To: Design
Subject: Kick-off, 2 inch cam-and-groove hose coupling

Tanker crews and pump hirers want to join a hose to a pump or tank in seconds, without tools. We need the socket half of a cam-and-groove hose coupling. It is screwed once onto a pipe and then connected and released many times a day.

**It must fit**
- Pipe end: male 2-11.5 NPT to ASME B1.20.1.
- Hose end: 2 inch grooved adapters to A-A-59326. Take them as 63.1 mm across, with a groove of 11.1 mm radius, 56.4 mm across at its root and centred 21.5 mm from the nose.
- Socket to ASTM F1122: bore 63.7 ±0.13 mm, gasket groove 68.3 mm across and 7.1 mm wide. Customers already stock the flat gasket, 66.7 × 50.8 × 6.35 mm.

**Targets**
- Water and diesel at 15 bar, outdoors, -20 to 70 °C. No steam or compressed air.
- One person closes and opens it in work gloves, with at most 150 N from each hand.
- It stays shut when the hose is shaken, and when something snags it with 50 N while the line is empty.
- At most 0.6 kg, as it often hangs on light pipework.
- Rigid length at most 100 mm when locked, since pump cabinets are shallow.

**Volume and cost**
We plan 50,000 a year. The works cost should stay under 9 euros, assembled and tested.

**Our shop**
We are a metal fittings maker. The ready-made threading cycles on our lathes cut only parallel threads, so a taper needs its own tool path. Assembly is by hand, at benches with small presses.

# The design

**What 15 bar does to the joint**

I calculate at 17 bar to keep a margin. Over the 63.7 mm bore, that pushes the adapter out with 1.7 MPa × 3187 mm² = 5.4 kN; I take 5.5 kN. The other loads come from people: 150 N from a hand, and a 50 N snag with no pressure to help hold the joint shut.

**Two cams, folding toward the pipe**

One cam would be cheaper, but it would take all 5.5 kN on one side. The adapter has 0.6 mm of play in the bore, so it would tilt and press the gasket unevenly. Three cams need a third hand. Two opposite cams share the load, 2.75 kN each, and one person can swing both at once.

The handles could close toward the hose or the pipe. Toward the hose they would lie where the user holds the adapter. Toward the pipe they lie along the body, which also gives them a stop.

The axial stack follows. The gasket's shoulder is 49.7 mm above the mouth, 5.3 mm of metal stands behind it, then come a 4 mm thread relief and 21 mm for the taper thread. The body is 80 mm long. The gasket seals above the cam windows, so the windows never see the pressure.

**A cam that locks past its high point**

Each arm turns on a pivot 39.5 mm from the axis and 23 mm above the mouth. Its cam has an 8 mm radius, smaller than the adapter's 11.1 mm groove, and its centre is 3.1 mm off the pivot. Open, the whole arm is more than 1 mm clear of the bore. Locked, after 135 degrees, the cam stands 3.1 mm inside it and presses on the groove's flank, about 35 degrees from the root.

This lifts the adapter into the gasket by about 0.75 mm, or 12% of its thickness. I estimate that the cam comes to rest 13 degrees past its high point, so the gasket pushes the arm further shut. The second figure depends on the adapter's lips being rounded.

The flank is aslant, so each pin carries 2750 / sin 35° = 4.8 kN. In double shear, a 6.43 mm pin sees 4800 / (2 × 32.5 mm²) = 74 MPa. It also bends, so it is hardened steel.

**Keeping it shut on an empty line**

The cam's own locking fails if a handle is snagged hard enough. A sprung latch inside the handle would add small parts that grit can jam. I use a wire clip through two lobes outside the ears, just behind the arm's heel.

A 50 N snag at the handle's eye, 55 mm from the pivot, presses on the wire at a lever of 6.7 mm, so with about 400 N. Spread over the 11 mm arm between lobes 13 mm apart, this bends the 2 mm wire to about 960 MPa. Spring-hard stainless wire bears that; soft wire would not.

The clip hangs on the pull ring when it is not in use. The ring cannot reach the lobes, so the clip has to come off it to lock the arm.

**Body: light, tight and castable**

Brass would resist wear better, but this body holds about 125 cm³ of metal: 1 kg in brass against 0.34 kg in aluminium. The 0.6 kg limit settles it.

Milling from solid would start with a block of 105 × 82 × 80 mm, 1.9 kg, and turn four fifths into chips. The cost aim rules that out. Pressure die casting is fast, but the walls run from 4.65 mm at the socket to 15 mm at the shoulder and would be porous. So the body is gravity die cast in A356.

The die halves open toward the arms, with the parting line down the middle of the front and back. Ears and slots have 1.5 degrees of draft, and the windows' ends slope outward. The bore, groove, seat, thread, end faces and holes are machined, and most of the outside stays as cast. Bore and seat are turned in one chucking so that the gasket is pressed evenly.

The wrench end is an octagon, 70 mm across flats. Its corners stay inside the 80 mm collar, where a hexagon would reach 81 mm, and a wrench grips again every 45 degrees. The taper thread is cut with chained single passes, since our cycles cannot do it, and the relief lets the tool run out.

**Arms that a hand can work**

The arms are hot-forged brass CW617N, which does not rust and machines well. A plain 2.8 mm thumb plate would see 150 N × 37 mm / 14.4 mm³ = 385 MPa near the neck and bend. A web under it brings that to about 90 MPa. The cam is milled from the reamed pivot hole, because forging scatter would use up much of the 0.75 mm squeeze. Cam and hole are then to get a bonded dry lubricant, sprayed on and baked, since grease washes off outdoors; the model doesn't show this coating yet. At 0.01 mm thick it leaves 0.05 of the hole's 0.07 mm play on the pin.

A handle half as long would need twice the force. I estimate 95 N for this one at a friction of 0.2, so the short one would miss the 150 N limit. A 36 mm ring at the tip takes a gloved finger for release.

**Small parts, and what we buy**

The gasket is nitrile rubber, as EPDM swells in diesel. It is compression moulded with the parting at mid height, off the sealing faces. Pins are cold headed from wire, knurled, hardened and zinc plated. Rings are coiled from spring steel and plated; clips are bent from 301 stainless wire. We buy bar, wire, ingot and rubber, and no finished parts.

**Order at the bench**

1. Fold the gasket through the mouth and let it spring into its groove.
2. Hang a clip on each ring and wind the ring into an arm's eye.
3. Hold the arm between its ears and press the pin in from the front, smooth end first, until flush. Repeat on the other side.
4. Grease the cams and pivots, lock in a test adapter and test for leaks.

**Check against the brief**

- **Pipe, adapter and gasket sizes:** met as drawn, with a 2-11.5 NPT thread, a 63.7 mm bore for the 63.1 mm adapter, and a groove of 68.3 × 7.1 mm, where the gasket has 0.75 mm of end play. The bore's ±0.13 mm is not in the model and must go on the machining drawing.
- **15 bar:** to be tested. Pin shear is 74 MPa at 17 bar, and pin bending needs a pull test. The cam is straight across while the groove is round, so it bears on one spot and will bed a few hundredths of a millimetre into an aluminium adapter at first full pressure. This stays open: either the cam is milled hollow, or the customers must agree to marked adapters.
- **Water, diesel, -20 to 70 °C:** to be tested; nitrile is suited to both liquids and this range. Corrosion outdoors, where brass and plated steel touch bare aluminium, isn't shown and needs a salt-spray test.
- **150 N a hand:** to be tested when greased, with 55 to 95 N estimated. Missed when the cams run dry and their coating has worn through, where it may reach 370 N. The cams must be kept greased. The dry lubricant on cams and pivot holes adds a coating step, and a wear trial without grease must show for how many closings it keeps the force within 150 N. Pushing the 2 mm clip through its 2.5 mm holes in work gloves is untried; if that fails, the holes need wider lead-ins.
- **Stays shut:** missed when a clip is lost, as the arm is then unlocked. With the clip in, a 50 N snag is within the wire's strength by the sum above, even at the arm's very tip, where the stress is about a fifth higher; shaking is to be tested. A deliberate 150 N pull would bend the clip, and a clip off its ring can be dropped. Each clip must be tethered to its arm before release, and the model still lacks this tether. Its anchor and run have to be worked out: the ring's turns fill the arm's eye, and from there a cord needs over 80 mm to let the clip's 50 mm leg out of the lobes, yet it must not hang into the cam window or get under the closing handle.
- **0.6 kg:** met, at about 0.48 kg: body 0.34, arms 0.09, the rest 0.05.
- **100 mm locked:** met; the body is 80 mm long, and the arm tips reach 87 mm from the mouth. The loose rings can swing past 100 mm, but they fold aside.
- **9 euros:** not costed; before release it must be priced at 50,000 a year, with coating, assembly and leak test. The cast body, forged arms and machining only where parts fit or seal serve it.
- **Adapters with sharp lips:** the cam's high point will shift, so these need a trial.

design.py (build123d, millimetres) builds the pieces and their assembly, and ends with product, the parts list, where each made piece names the folder of its shop programs. Its other words: bodies: what moves as one, the first standing still; joins: how the copies of a body hold; joints: a tree, each at 0 in the pose drawn; holds_by: the pair that keeps a setting, or hand, or load; stops: copies that meet at the end of a range; order: each copy with the way it comes from, and how far; show: about six seconds of the product at work; stands: false if it is held, hung or bolted down; mounted: what a wall, door or bench holds; slack: loose by nature, but captive; along: threaded on before the wire is fixed; yearly: how many are made in a year; spec: the ratings, loads, sizes and flows of such a product.

FILE: design.py
"""Cam-and-groove coupler, Type D, 2 inch: a socket with two cam arms, and a female pipe thread."""
from math import atan, cos, degrees, radians, sin, tan

from build123d import *


# Body: z runs from the mouth up to the thread
HEIGHT, FLATS = 80, 70
RIM_D, RIM_TOP, EDGE_BREAK = 81.5, 8, 0.5
WALL_D, WALL_FROM, WALL_TO = 73, 11, 38
COLLAR_D, COLLAR_FROM, COLLAR_TO, COLLAR_R = 80, 41.5, 55, 2.5
RIB_W, RIB_FLANK, RIB_ROOT_R = 6, 40, 3  # one rib at the front, and its twin at the back
SEAM_W, SEAM_H, SEAM_TO = 1.6, 0.35, 45.5  # the parting line down flat and rib; high on the collar it goes with the gate
DRAFT, ROOT_R = 1.5, 1.5  # the die opens toward the arms
BORE = 63.7  # socket for a 2 inch adapter to ASTM F1122 / A-A-59326
GROOVE_D, GROOVE_W, SEAT = 68.3, 7.1, 49.7  # gasket groove to ASTM F1122
PASSAGE, LEAD_IN = 50, 1
# Female taper pipe thread 2-11.5 NPT to ASME B1.20.1; its diameters hold at the top face, which is the gauge plane
PITCH, TAPER, PITCH_D, THREAD_ANGLE, THREAD_MOUTH = 25.4 / 11.5, 1 / 16, 58.325, 60, 63
THREAD_H, ROOT_FLAT, THREAD_TURNS = 0.8 * PITCH, 0.1, 10
THREAD_D, THREAD_MINOR = PITCH_D + THREAD_H, PITCH_D - THREAD_H
THREAD_SINK = (THREAD_MOUTH - THREAD_MINOR) / (2 - TAPER)  # depth of the 45 degree chamfer
RELIEF_D, RELIEF_W, FLOOR = 59.5, 4, 55  # thread run-out, with a chamfer that trims the last turn

# Ears: outlines are (outward, up) from the pivot
PIVOT_X, PIVOT_Z, PIVOT_HOLE, PIVOT_SINK = 39.5, 23, 6.4, 7.2
EARS_W, LOBES_W, SLOT_W = 30, 22, 12.5  # at the pivot; the slot is 1 wider than the arm at its narrowest
EAR_TOP = [(-4, 19), (3, 13.5), (6.7, 6)]
EAR_FOOT = [(6.7, -4.5), (3, -11), (-4.5, -17)]
LOBE = [(4, 9), (10.5, 7), (12.7, 4), (12.7, -3.7), (4, -9)]
CLIP_AT, CLIP_HOLE, CLIP_SINK = (9.2, -1), 2.5, 3.1  # the clip's straight leg lies here, behind the closed arm's heel
LOBE_FACE = LOBES_W / 2 - CLIP_AT[0] * tan(radians(DRAFT))
SILL, SILL_ANGLE, LINTEL, LINTEL_ANGLE, WINDOW_R = 7.5, 30, 42, 45, 2  # sloping ends of the cam window

# Cam arm: x runs from the pivot along the handle, y away from the body when closed
SWING, OPEN_ANGLE = 135, 40  # open, the handle rests on the window's sill, so far below level
ARM_W, ARM_DRAFT, ARM_HOLE = 11, 3, 6.5
# The 2 inch adapter of A-A-59326 is taken as 63.1 across, with a groove of R11.1, 56.4 at the root, 21.5 from the nose,
# and lips of R3. Closed, the greased cam stands 13 degrees past its high point, bears on the groove's flank
# at CONTACT degrees from the root, and squeezes the gasket by 0.75
CAM_R, CAM_THROW, CAM_ANGLE, CONTACT = 8, 3.1, -59, 35
HEEL_ANGLE, HEEL_R = 58, 8  # the heel's flank meets a fitted clip within 4 degrees of closed
CAM_FROM, CAM_TO, CAM_STOCK = 90 + HEEL_ANGLE, 330, 1.3  # the milled part of the cam
HEEL_RUN_OUT, NECK_RUN_OUT = 12, 7
BACK, PLATE_T, NECK_ANGLE = 11, 2.8, 78
CURL_AT, CURL_R = 51, 14
# The web rises to a low knee before the lug: x, y of its edge, its width there and at the plate
WEB = [(8, 3.7, 6, 9.4), (30, 3.7, 4.2, 8.4), (40, 3, 3, 7.5), (46.5, 3.7, 2.4, 7), (50.5, 3.7, 2, 3)]
LUG_FROM, LUG_TO, LUG_EDGE, LUG_W = 46.5, 59, 0.5, 4  # closed, the lug's edge stops on the wrench flat
EYE, EYE_D = (54.5, 4.4), 5

# The pin's shank is tight in the rear ear and free in the arm; its knurl bites into the front ear
PIN_D, KNURL_D, KNURL_L, PIN_CHAMFER, PIN_LEAD = PIVOT_HOLE + 0.03, 6.7, 8, 0.4, 1
GASKET_D, GASKET_BORE, GASKET_T = 66.7, 50.8, 6.35  # standard 2 inch gasket
RING_D, RING_WIRE, RING_PITCH, RING_COIL = 36, 2.2, 2.3, 645
RING_R = (RING_D - RING_WIRE) / 2
RING_END = 65  # the wire's lower end lies so far round from the eye
CLIP_WIRE = 2
# From the straight leg's tip: straight length, then the angle and radius of the bend after it
CLIP_BENDS = [(50, 248, 8), (7, -97, 3), (6.5, 28, 4), (13.5, 56, 3), (2.8, -100, 3)]  # the belly spans both lobes
CLIP_LIP = 3
CLIP_FREE = 3  # the loop is wound so many degrees further, so that the last waist presses on the straight leg


def polar(length, angle):
    return Vector(length * cos(radians(angle)), length * sin(radians(angle)))


CAM_CENTRE = polar(CAM_THROW, CAM_ANGLE)


def drafted_plan(width, lean):
    """A strip along x, of that width at the pivot, that widens outward by the angle lean."""
    inner, outer = (width / 2 + d * tan(radians(lean)) for d in (-15, 15))
    return [(PIVOT_X - 15, -inner), (PIVOT_X + 15, -outer), (PIVOT_X + 15, outer), (PIVOT_X - 15, inner)]


def side_edges(part, beyond):
    """The outer edges of a part's front and back faces."""
    faces = part.faces().sort_by(Axis.Y)
    return [edge for face in (faces[0], faces[-1]) for edge in face.edges() if edge.center().X > beyond]


def make_ears():
    """One pair of ears with their lobes, before the slot parts them."""
    side = Plane((PIVOT_X, 0, PIVOT_Z), x_dir=(1, 0, 0), z_dir=(0, -1, 0))
    with BuildPart() as ears:
        with BuildSketch(side):
            with BuildLine():
                ThreePointArc(*EAR_TOP)
                Line(EAR_TOP[-1], EAR_FOOT[0])
                ThreePointArc(*EAR_FOOT)
                Polyline(EAR_FOOT[-1], (-10, EAR_FOOT[-1][1]), (-10, EAR_TOP[0][1]), EAR_TOP[0])
            make_face()
            fillet(vertices().group_by(Axis.X)[-1], 8)
        extrude(amount=EARS_W, both=True)
        with BuildSketch():
            Polygon(*drafted_plan(EARS_W, -DRAFT), align=None)
        extrude(amount=HEIGHT, mode=Mode.INTERSECT)
        fillet(side_edges(ears, PIVOT_X - 5), 0.8)
    with BuildPart() as lobes:
        with BuildSketch(side):
            Polygon(*LOBE[::-1], align=None)
            fillet(vertices().sort_by(Axis.X)[2:], 2.5)
        extrude(amount=LOBES_W, both=True)
        with BuildSketch():
            Polygon(*drafted_plan(LOBES_W, -DRAFT), align=None)
        extrude(amount=HEIGHT, mode=Mode.INTERSECT)
        fillet(side_edges(lobes, PIVOT_X + 5), 0.6)
    return ears.part + lobes.part


def make_window():
    """The slot between the ears, which runs on through the wall."""
    sill, lintel = Vector(RIM_D / 2, SILL), Vector(COLLAR_D / 2, LINTEL)
    with BuildPart() as window:
        with BuildSketch(Plane.XZ):
            Polygon(sill - polar(14, -SILL_ANGLE), sill + polar(16, -SILL_ANGLE),
                    lintel + polar(20, LINTEL_ANGLE), lintel - polar(16, LINTEL_ANGLE), align=None)
        extrude(amount=SLOT_W, both=True)
        with BuildSketch():
            Polygon(*drafted_plan(SLOT_W, DRAFT), align=None)
        extrude(amount=HEIGHT, mode=Mode.INTERSECT)
        fillet([edge for edge in window.edges() if abs((edge % 0).X) > 0.5], WINDOW_R)
    return window.part


def make_body_outside():
    """The body's cast skin, with nothing cored or machined."""
    rim, wall, collar, flat = RIM_D / 2, WALL_D / 2, COLLAR_D / 2, FLATS / 2
    with BuildPart() as nut:
        with BuildSketch(Plane.XY.offset(COLLAR_FROM)):
            corner = flat * tan(radians(22.5))
            eased = flat - corner * tan(radians(DRAFT / 2))  # front and back flat fall away from the parting
            with BuildLine():
                Polyline((flat, 0), (flat, corner), (corner, eased), (0, flat))
                mirror(about=Plane.YZ)
                mirror(about=Plane.XZ)
            make_face()
            fillet([v for v in vertices() if abs(v.X) > 1 and abs(v.Y) > 1], 1.5)
        extrude(amount=HEIGHT - COLLAR_FROM)
        with BuildSketch(Plane.XZ):
            edge = Vector(flat - 0.5, HEIGHT)
            Polygon((0, 0), (rim, 0), edge + polar(7, -30), edge, (0, HEIGHT), align=None)
        revolve(axis=Axis.Z, mode=Mode.INTERSECT)
    with BuildPart() as body:
        with BuildSketch(Plane.XZ):
            Polygon((0, 0), (rim, 0), (rim, RIM_TOP), (wall, WALL_FROM), (wall, WALL_TO), (collar, COLLAR_FROM),
                    (collar, COLLAR_TO), (flat - 2, COLLAR_TO + 1.5), (0, COLLAR_TO + 1.5), align=None)
            fillet([v for v in vertices() if v.Y == COLLAR_TO], COLLAR_R)
            fillet([v for v in vertices() if RIM_TOP <= v.Y <= COLLAR_FROM], ROOT_R)
        revolve(axis=Axis.Z)
        add(nut.part)
        fillet(body.edges(Select.NEW), ROOT_R)
        with PolarLocations(0, 2):
            add(make_ears())
        fillet(body.edges(Select.NEW), ROOT_R)
        with BuildSketch(Plane.XY.offset(RIM_TOP - 1)):  # ribs, front and back
            foot = Vector(RIB_W / 2, collar) + polar(7, RIB_FLANK - 90)
            Polygon((-foot.X, foot.Y), foot, (RIB_W / 2, collar), (-RIB_W / 2, collar), align=None)
            Circle(collar, mode=Mode.INTERSECT)
            fillet([v for v in vertices() if v.Y > collar - 1], ROOT_R)
            mirror(about=Plane.XZ)
            Circle(wall - 0.05)
            fillet([v for v in vertices() if RIB_W < abs(v.X) < foot.X], RIB_ROOT_R)
        extrude(amount=COLLAR_FROM + 2 - RIM_TOP)
        with PolarLocations(0, 2):
            add(make_window(), mode=Mode.SUBTRACT)
        for face, low, high in ((collar, RIM_TOP, SEAM_TO), (flat, COLLAR_TO, HEIGHT - 1)):
            with BuildSketch(Plane.XY.offset(low)):  # parting line
                Polygon((-SEAM_W, face - SEAM_H), (SEAM_W, face - SEAM_H), (0, face + SEAM_H), align=None)
                mirror(about=Plane.XZ)
            extrude(amount=high - low)
    return body.part


def on_taper(diameter, depth):
    """What a diameter of the thread has shrunk to, so far under the top face."""
    return diameter - depth * TAPER


def make_thread_turn(z):
    """One turn of the thread's groove, rising from that height."""
    root, deep = on_taper(THREAD_D, HEIGHT - z) / 2, THREAD_H + 0.03
    tip, wide = ROOT_FLAT / 2, ROOT_FLAT / 2 + deep * tan(radians(THREAD_ANGLE / 2))
    with BuildPart() as turn:
        with BuildLine():
            Helix(PITCH, PITCH, root, (0, 0, z), cone_angle=degrees(atan(TAPER / 2)))
        with BuildSketch(Plane.XZ):
            Polygon((root, z - tip), (root, z + tip), (root - deep, z + wide), (root - deep, z - wide), align=None)
        sweep(is_frenet=True)
    return turn.part


def make_body():
    bore, mouth, run_out = BORE / 2, THREAD_MOUTH / 2, FLOOR + RELIEF_W
    trim = (RELIEF_D - on_taper(THREAD_MINOR, HEIGHT - run_out)) / (2 + TAPER)
    with BuildPart() as body:
        add(make_body_outside())
        with BuildSketch(Plane.XZ):
            Polygon((0, 0), (bore + LEAD_IN, 0), (bore, LEAD_IN), (bore, SEAT - GROOVE_W),
                    (GROOVE_D / 2, SEAT - GROOVE_W), (GROOVE_D / 2, SEAT), (PASSAGE / 2, SEAT),
                    (PASSAGE / 2, FLOOR), (RELIEF_D / 2, FLOOR), (RELIEF_D / 2, run_out),
                    (RELIEF_D / 2 - trim, run_out + trim), (mouth - THREAD_SINK, HEIGHT - THREAD_SINK),
                    (mouth, HEIGHT), (0, HEIGHT), align=None)
        revolve(axis=Axis.Z, mode=Mode.SUBTRACT)
        chamfer(body.faces().sort_by(Axis.Z)[0].outer_wire().edges(), EDGE_BREAK)
        with Locations(Plane.XZ.offset(EARS_W / 2)):
            with Locations((-PIVOT_X, PIVOT_Z), (PIVOT_X, PIVOT_Z)):
                CounterSinkHole(PIVOT_HOLE / 2, PIVOT_SINK / 2, EARS_W + 2, 90)
        with Locations(Plane.XZ.offset(LOBE_FACE)):
            with Locations([(side * (PIVOT_X + CLIP_AT[0]), PIVOT_Z + CLIP_AT[1]) for side in (-1, 1)]):
                CounterSinkHole(CLIP_HOLE / 2, CLIP_SINK / 2, LOBES_W, 90)
        for turn in range(THREAD_TURNS):
            add(make_thread_turn(FLOOR + RELIEF_W / 2 + turn * PITCH), mode=Mode.SUBTRACT)
    return body.part


def make_arm_forging():
    """Head and thumb plate, with a ridge and an eye lug on the side toward the body."""
    head, under = CAM_R + CAM_STOCK, BACK - PLATE_T
    back, neck = CAM_CENTRE + polar(head, CAM_FROM), CAM_CENTRE + polar(head, NECK_ANGLE - 90)
    heel = back + polar((BACK - back.Y) / sin(radians(HEEL_ANGLE)), HEEL_ANGLE)
    throat = neck + polar((under - neck.Y) / sin(radians(NECK_ANGLE)), NECK_ANGLE)
    curl = Vector(CURL_AT, BACK - CURL_R)
    tip, tip_under = (curl + polar(r, 15) for r in (CURL_R, CURL_R - PLATE_T + 0.6))
    with BuildPart() as arm:
        with BuildSketch():
            with BuildLine():
                ThreePointArc(back, CAM_CENTRE + polar(head, 210), neck)
                Polyline(neck, throat, (CURL_AT, under))
                TangentArc((CURL_AT, under), tip_under, tangent=(1, 0))
                Line(tip_under, tip)
                TangentArc((CURL_AT, BACK), tip, tangent=(1, 0))
                Polyline((CURL_AT, BACK), heel, back)
            make_face()
            fillet(vertices().sort_by_distance(throat)[0], 5)
            fillet(vertices().sort_by_distance(heel)[0], HEEL_R)
            fillet(vertices().sort_by(Axis.X)[-2:], 1)
        extrude(amount=ARM_W / 2)
        draft(faces().filter_by(Plane.XY, reverse=True), Plane.XY, ARM_DRAFT)
        fillet(arm.faces().sort_by(Axis.Z)[-1].edges(), 0.5)
        with BuildSketch():
            Polygon((LUG_FROM - 3, under + 0.5), (LUG_FROM + 4, LUG_EDGE), (LUG_TO, LUG_EDGE),
                    *(curl + polar(CURL_R - 1, angle) for angle in (25, 45, 80)), align=None)
            fillet(vertices().sort_by_distance((LUG_FROM + 4, LUG_EDGE))[0], 4)
        extrude(amount=LUG_W / 2, taper=ARM_DRAFT)
        fillet([e for e in arm.edges(Select.NEW) if e.bounding_box().min.Z > 1], 2)
        for x, edge, top, root in WEB:
            with BuildSketch(Plane.YZ.offset(x)):
                Polygon((edge, 0), (under + 0.6, 0), (under + 0.6, root / 2), (edge + 0.15, top / 2), align=None)
        loft(ruled=True)
        mirror(about=Plane.XY)
    return arm.part


def make_arm():
    with BuildPart() as arm:
        add(make_arm_forging())
        with BuildSketch():  # the cam is milled round, and the cut runs out along the heel's flank and the neck
            with BuildLine():
                cam = CenterArc(CAM_CENTRE, CAM_R, CAM_FROM, CAM_TO - CAM_FROM)
                ends = cam @ 0 - cam % 0 * HEEL_RUN_OUT, cam @ 1 + cam % 1 * NECK_RUN_OUT
                Line(ends[0], cam @ 0)
                Line(cam @ 1, ends[1])
                ThreePointArc(ends[0], CAM_CENTRE + polar(CAM_R + 4, 220), ends[1])
            make_face()
        extrude(amount=ARM_W, both=True, mode=Mode.SUBTRACT)
        Hole(ARM_HOLE / 2)
        with Locations(EYE):
            Hole(EYE_D / 2)
    return arm.part


def pin_outline():
    """Half section, from the smooth end to the knurled one."""
    shank, head, c = PIN_D / 2, KNURL_D / 2, PIN_CHAMFER
    return [(0, 0), (shank - c, 0), (shank, PIN_LEAD), (shank, EARS_W - KNURL_L - 0.3), (head, EARS_W - KNURL_L),
            (head, EARS_W - c), (head - c, EARS_W), (0, EARS_W)]


def make_pin():
    with BuildPart() as pin:
        with BuildSketch(Plane.XZ):
            Polygon(*pin_outline(), align=None)
        revolve(axis=Axis.Z)
    return pin.part


def make_gasket():
    with BuildPart() as gasket:
        with BuildSketch():
            Circle(GASKET_D / 2)
            Circle(GASKET_BORE / 2, mode=Mode.SUBTRACT)
        extrude(amount=GASKET_T)
        fillet(gasket.edges().filter_by(GeomType.CIRCLE), 0.5)
    return gasket.part


def make_ring():
    with BuildPart() as ring:
        with BuildLine():
            coil = Helix(RING_PITCH, RING_PITCH * RING_COIL / 360, RING_R)
        with BuildSketch(Plane(coil @ 0, z_dir=coil % 0)):
            Circle(RING_WIRE / 2)
        sweep(is_frenet=True)
    return ring.part


def make_clip():
    with BuildPart() as clip:
        with BuildLine():
            at, heading = Vector(-CLIP_BENDS[0][0], 0), 0
            for straight, angle, radius in CLIP_BENDS:
                leg = Line(at, at + polar(straight, heading))
                at, heading = JernArc(leg @ 1, leg % 1, radius, angle) @ 1, heading + angle
            Line(at, at + polar(CLIP_LIP, heading))
        with BuildSketch(Plane.YZ.offset(-CLIP_BENDS[0][0])):
            Circle(CLIP_WIRE / 2)
        sweep()
        chamfer([e for f in clip.faces().filter_by(GeomType.PLANE) for e in f.edges()], 0.3)
    return clip.part


MOUTH_Z = 26.6
BODY = Pos(0, 0, MOUTH_Z)
SIDES = [(1, "right", 1), (2, "left", -1)]  # copy, name, way along x
PIVOTS = [BODY * Pos(way * PIVOT_X, 0, PIVOT_Z) for n, side, way in SIDES]
ARMS = [pivot * Rot(0, 0, turn) * Rot(-90, 0, OPEN_ANGLE) for pivot, turn in zip(PIVOTS, (0, 180))]
EYES = [(arm * Pos(*EYE)).position for arm in ARMS]
IN_EYE = Pos(-RING_R, 0, -RING_PITCH * (1 - RING_END / 360)) * Rot(0, 0, RING_END)
RINGS = [Pos(EYES[0]) * Rot(0, -15.5, -6) * IN_EYE, Pos(EYES[1]) * Rot(0, 13.5, 164) * IN_EYE]
CLIPS = [BODY * Pos(43.1, -4.6, -19.4) * Rot(-169, -20, -70), BODY * Pos(-46.9, -17.4, -18.5) * Rot(2, -20, 85.5)]

if __name__ == "__main__":
    arm, pin, ring, clip = make_arm(), make_pin(), make_ring(), make_clip()
    assembly = Compound(children=[
        BODY * make_body(),  # Body-1
        BODY * Pos(0, 0, SEAT - GASKET_T) * make_gasket(),  # Gasket-1
        *[place * arm for place in ARMS],  # Cam arm
        *[place * Pos(0, EARS_W / 2, 0) * Rot(90, 0, 0) * pin for place in PIVOTS],  # Pivot pin
        *[place * ring for place in RINGS],  # Pull ring
        *[place * clip for place in CLIPS],  # Safety clip
    ])

product = {
    "name": "Cam-and-groove coupler, Type D, 2 inch",
    "yearly": 50000,
    "pieces": {
        "Body": {"folder": "body", "material": "aluminium A356", "finish": "cast aluminium"},
        "Gasket": {"folder": "gasket", "material": "rubber NBR", "finish": "black rubber"},
        "Cam arm": {"folder": "cam_arm", "material": "brass CW617N", "finish": "brass"},
        "Pivot pin": {"folder": "pivot_pin", "material": "bolt steel 23MnB4", "finish": "zinc steel"},
        "Pull ring": {"folder": "pull_ring", "material": "spring steel", "finish": "yellow zinc"},
        "Safety clip": {"folder": "safety_clip", "material": "stainless spring steel 301", "finish": "stainless steel"},
    },
    "bodies": {"body": ["Body-1"], **{f"{side} {name}": [f"{piece}-{n}"] for n, side, _ in SIDES for name, piece in
                                      (("arm", "Cam arm"), ("ring", "Pull ring"), ("clip", "Safety clip"))}},
    # The gasket springs into its undercut groove, where it has 0.75 of end play until an adapter presses it
    "joins": [["Pivot pin-1", "Body-1", "press"], ["Pivot pin-2", "Body-1", "press"], ["Gasket-1", "Body-1", "snap"]],
    "joints": [joint for n, side, way in SIDES for joint in (
        # Empty, an arm falls open. On an adapter, friction and the gasket's push past centre hold it shut
        {"name": f"{side} cam", "type": "hinge", "on": "body", "moves": f"{side} arm", "at": PIVOTS[n - 1].position,
         "axis": [0, -way, 0], "range": [0, SWING], "holds_by": "hand"},
        # The ring also tilts in the eye and runs round through it
        {"name": f"{side} eye", "type": "hinge", "on": f"{side} arm", "moves": f"{side} ring", "at": EYES[n - 1],
         "axis": [0, -way, 0], "slack": True},
        # The clip also slides along the ring, and is sprung off it and pushed through the lobes to lock the arm
        {"name": f"{side} loop", "type": "ball", "on": f"{side} ring", "moves": f"{side} clip",
         "at": (CLIPS[n - 1] * Pos(-2, 7)).position, "axis": [0, 0, 1], "slack": True})],
    "stops": [{"joint": f"{side} cam", "at": at, "between": [f"Cam arm-{n}", "Body-1"]}
              for n, side, _ in SIDES for at in (0, SWING)],
    "order": [
        {"put": ["Body-1"]},
        {"put": ["Gasket-1"], "from": [0, 0, -1], "travel": 55},  # it goes in folded
        *[step for n, side, way in SIDES for step in (
            # The ring is wound into the eye with its turns sprung apart, and the clip is sprung onto it
            {"group": f"{side} lever", "steps": [{"put": [f"Pull ring-{n}"]},
                                                 {"put": [f"Safety clip-{n}"], "along": f"Pull ring-{n}"},
                                                 {"put": [f"Cam arm-{n}"], "along": f"Pull ring-{n}"}]},
            {"put": [f"@{side} lever"], "from": [way, 0, 0], "travel": 30},
            {"put": [f"Pivot pin-{n}"], "from": [0, -1, 0], "travel": 35})],
    ],
    "show": [{"move": {"right cam": cam, "left cam": cam, "right eye": eye, "left eye": eye}, "seconds": seconds}
             for cam, eye, seconds in ((SWING - 20, -20, 1.8), (SWING, -25, 0.8), (SWING, -25, 0.8), (SWING - 20, -20, 0.8),
                                       (0, 0, 1.8))],
    "spec": {"mates": [["Body-1", "2 NPT"]],
             "loads": [{"in": "Body-1", "bar": 17},
                       *[{"joint": f"{side} cam", "newtons": 150} for n, side, way in SIDES],  # a hand's hardest
                       # 17 bar pulls 2750 N on each cam, which meets the groove's flank aslant
                       *[{"on": f"Pivot pin-{n}", "newtons": round(2750 / sin(radians(CONTACT)), -2),
                          "way": [way * cos(radians(CONTACT)), 0, -sin(radians(CONTACT))]} for n, side, way in SIDES]],
             "flows": [{"of": "water", "bar": 17, "in": [0, 0, MOUTH_Z + HEIGHT - 2], "out": [0, 0, MOUTH_Z + SEAT - 3],
                        "bore": 48}]},
    "stands": False, "mounted": ["Body-1"],
}
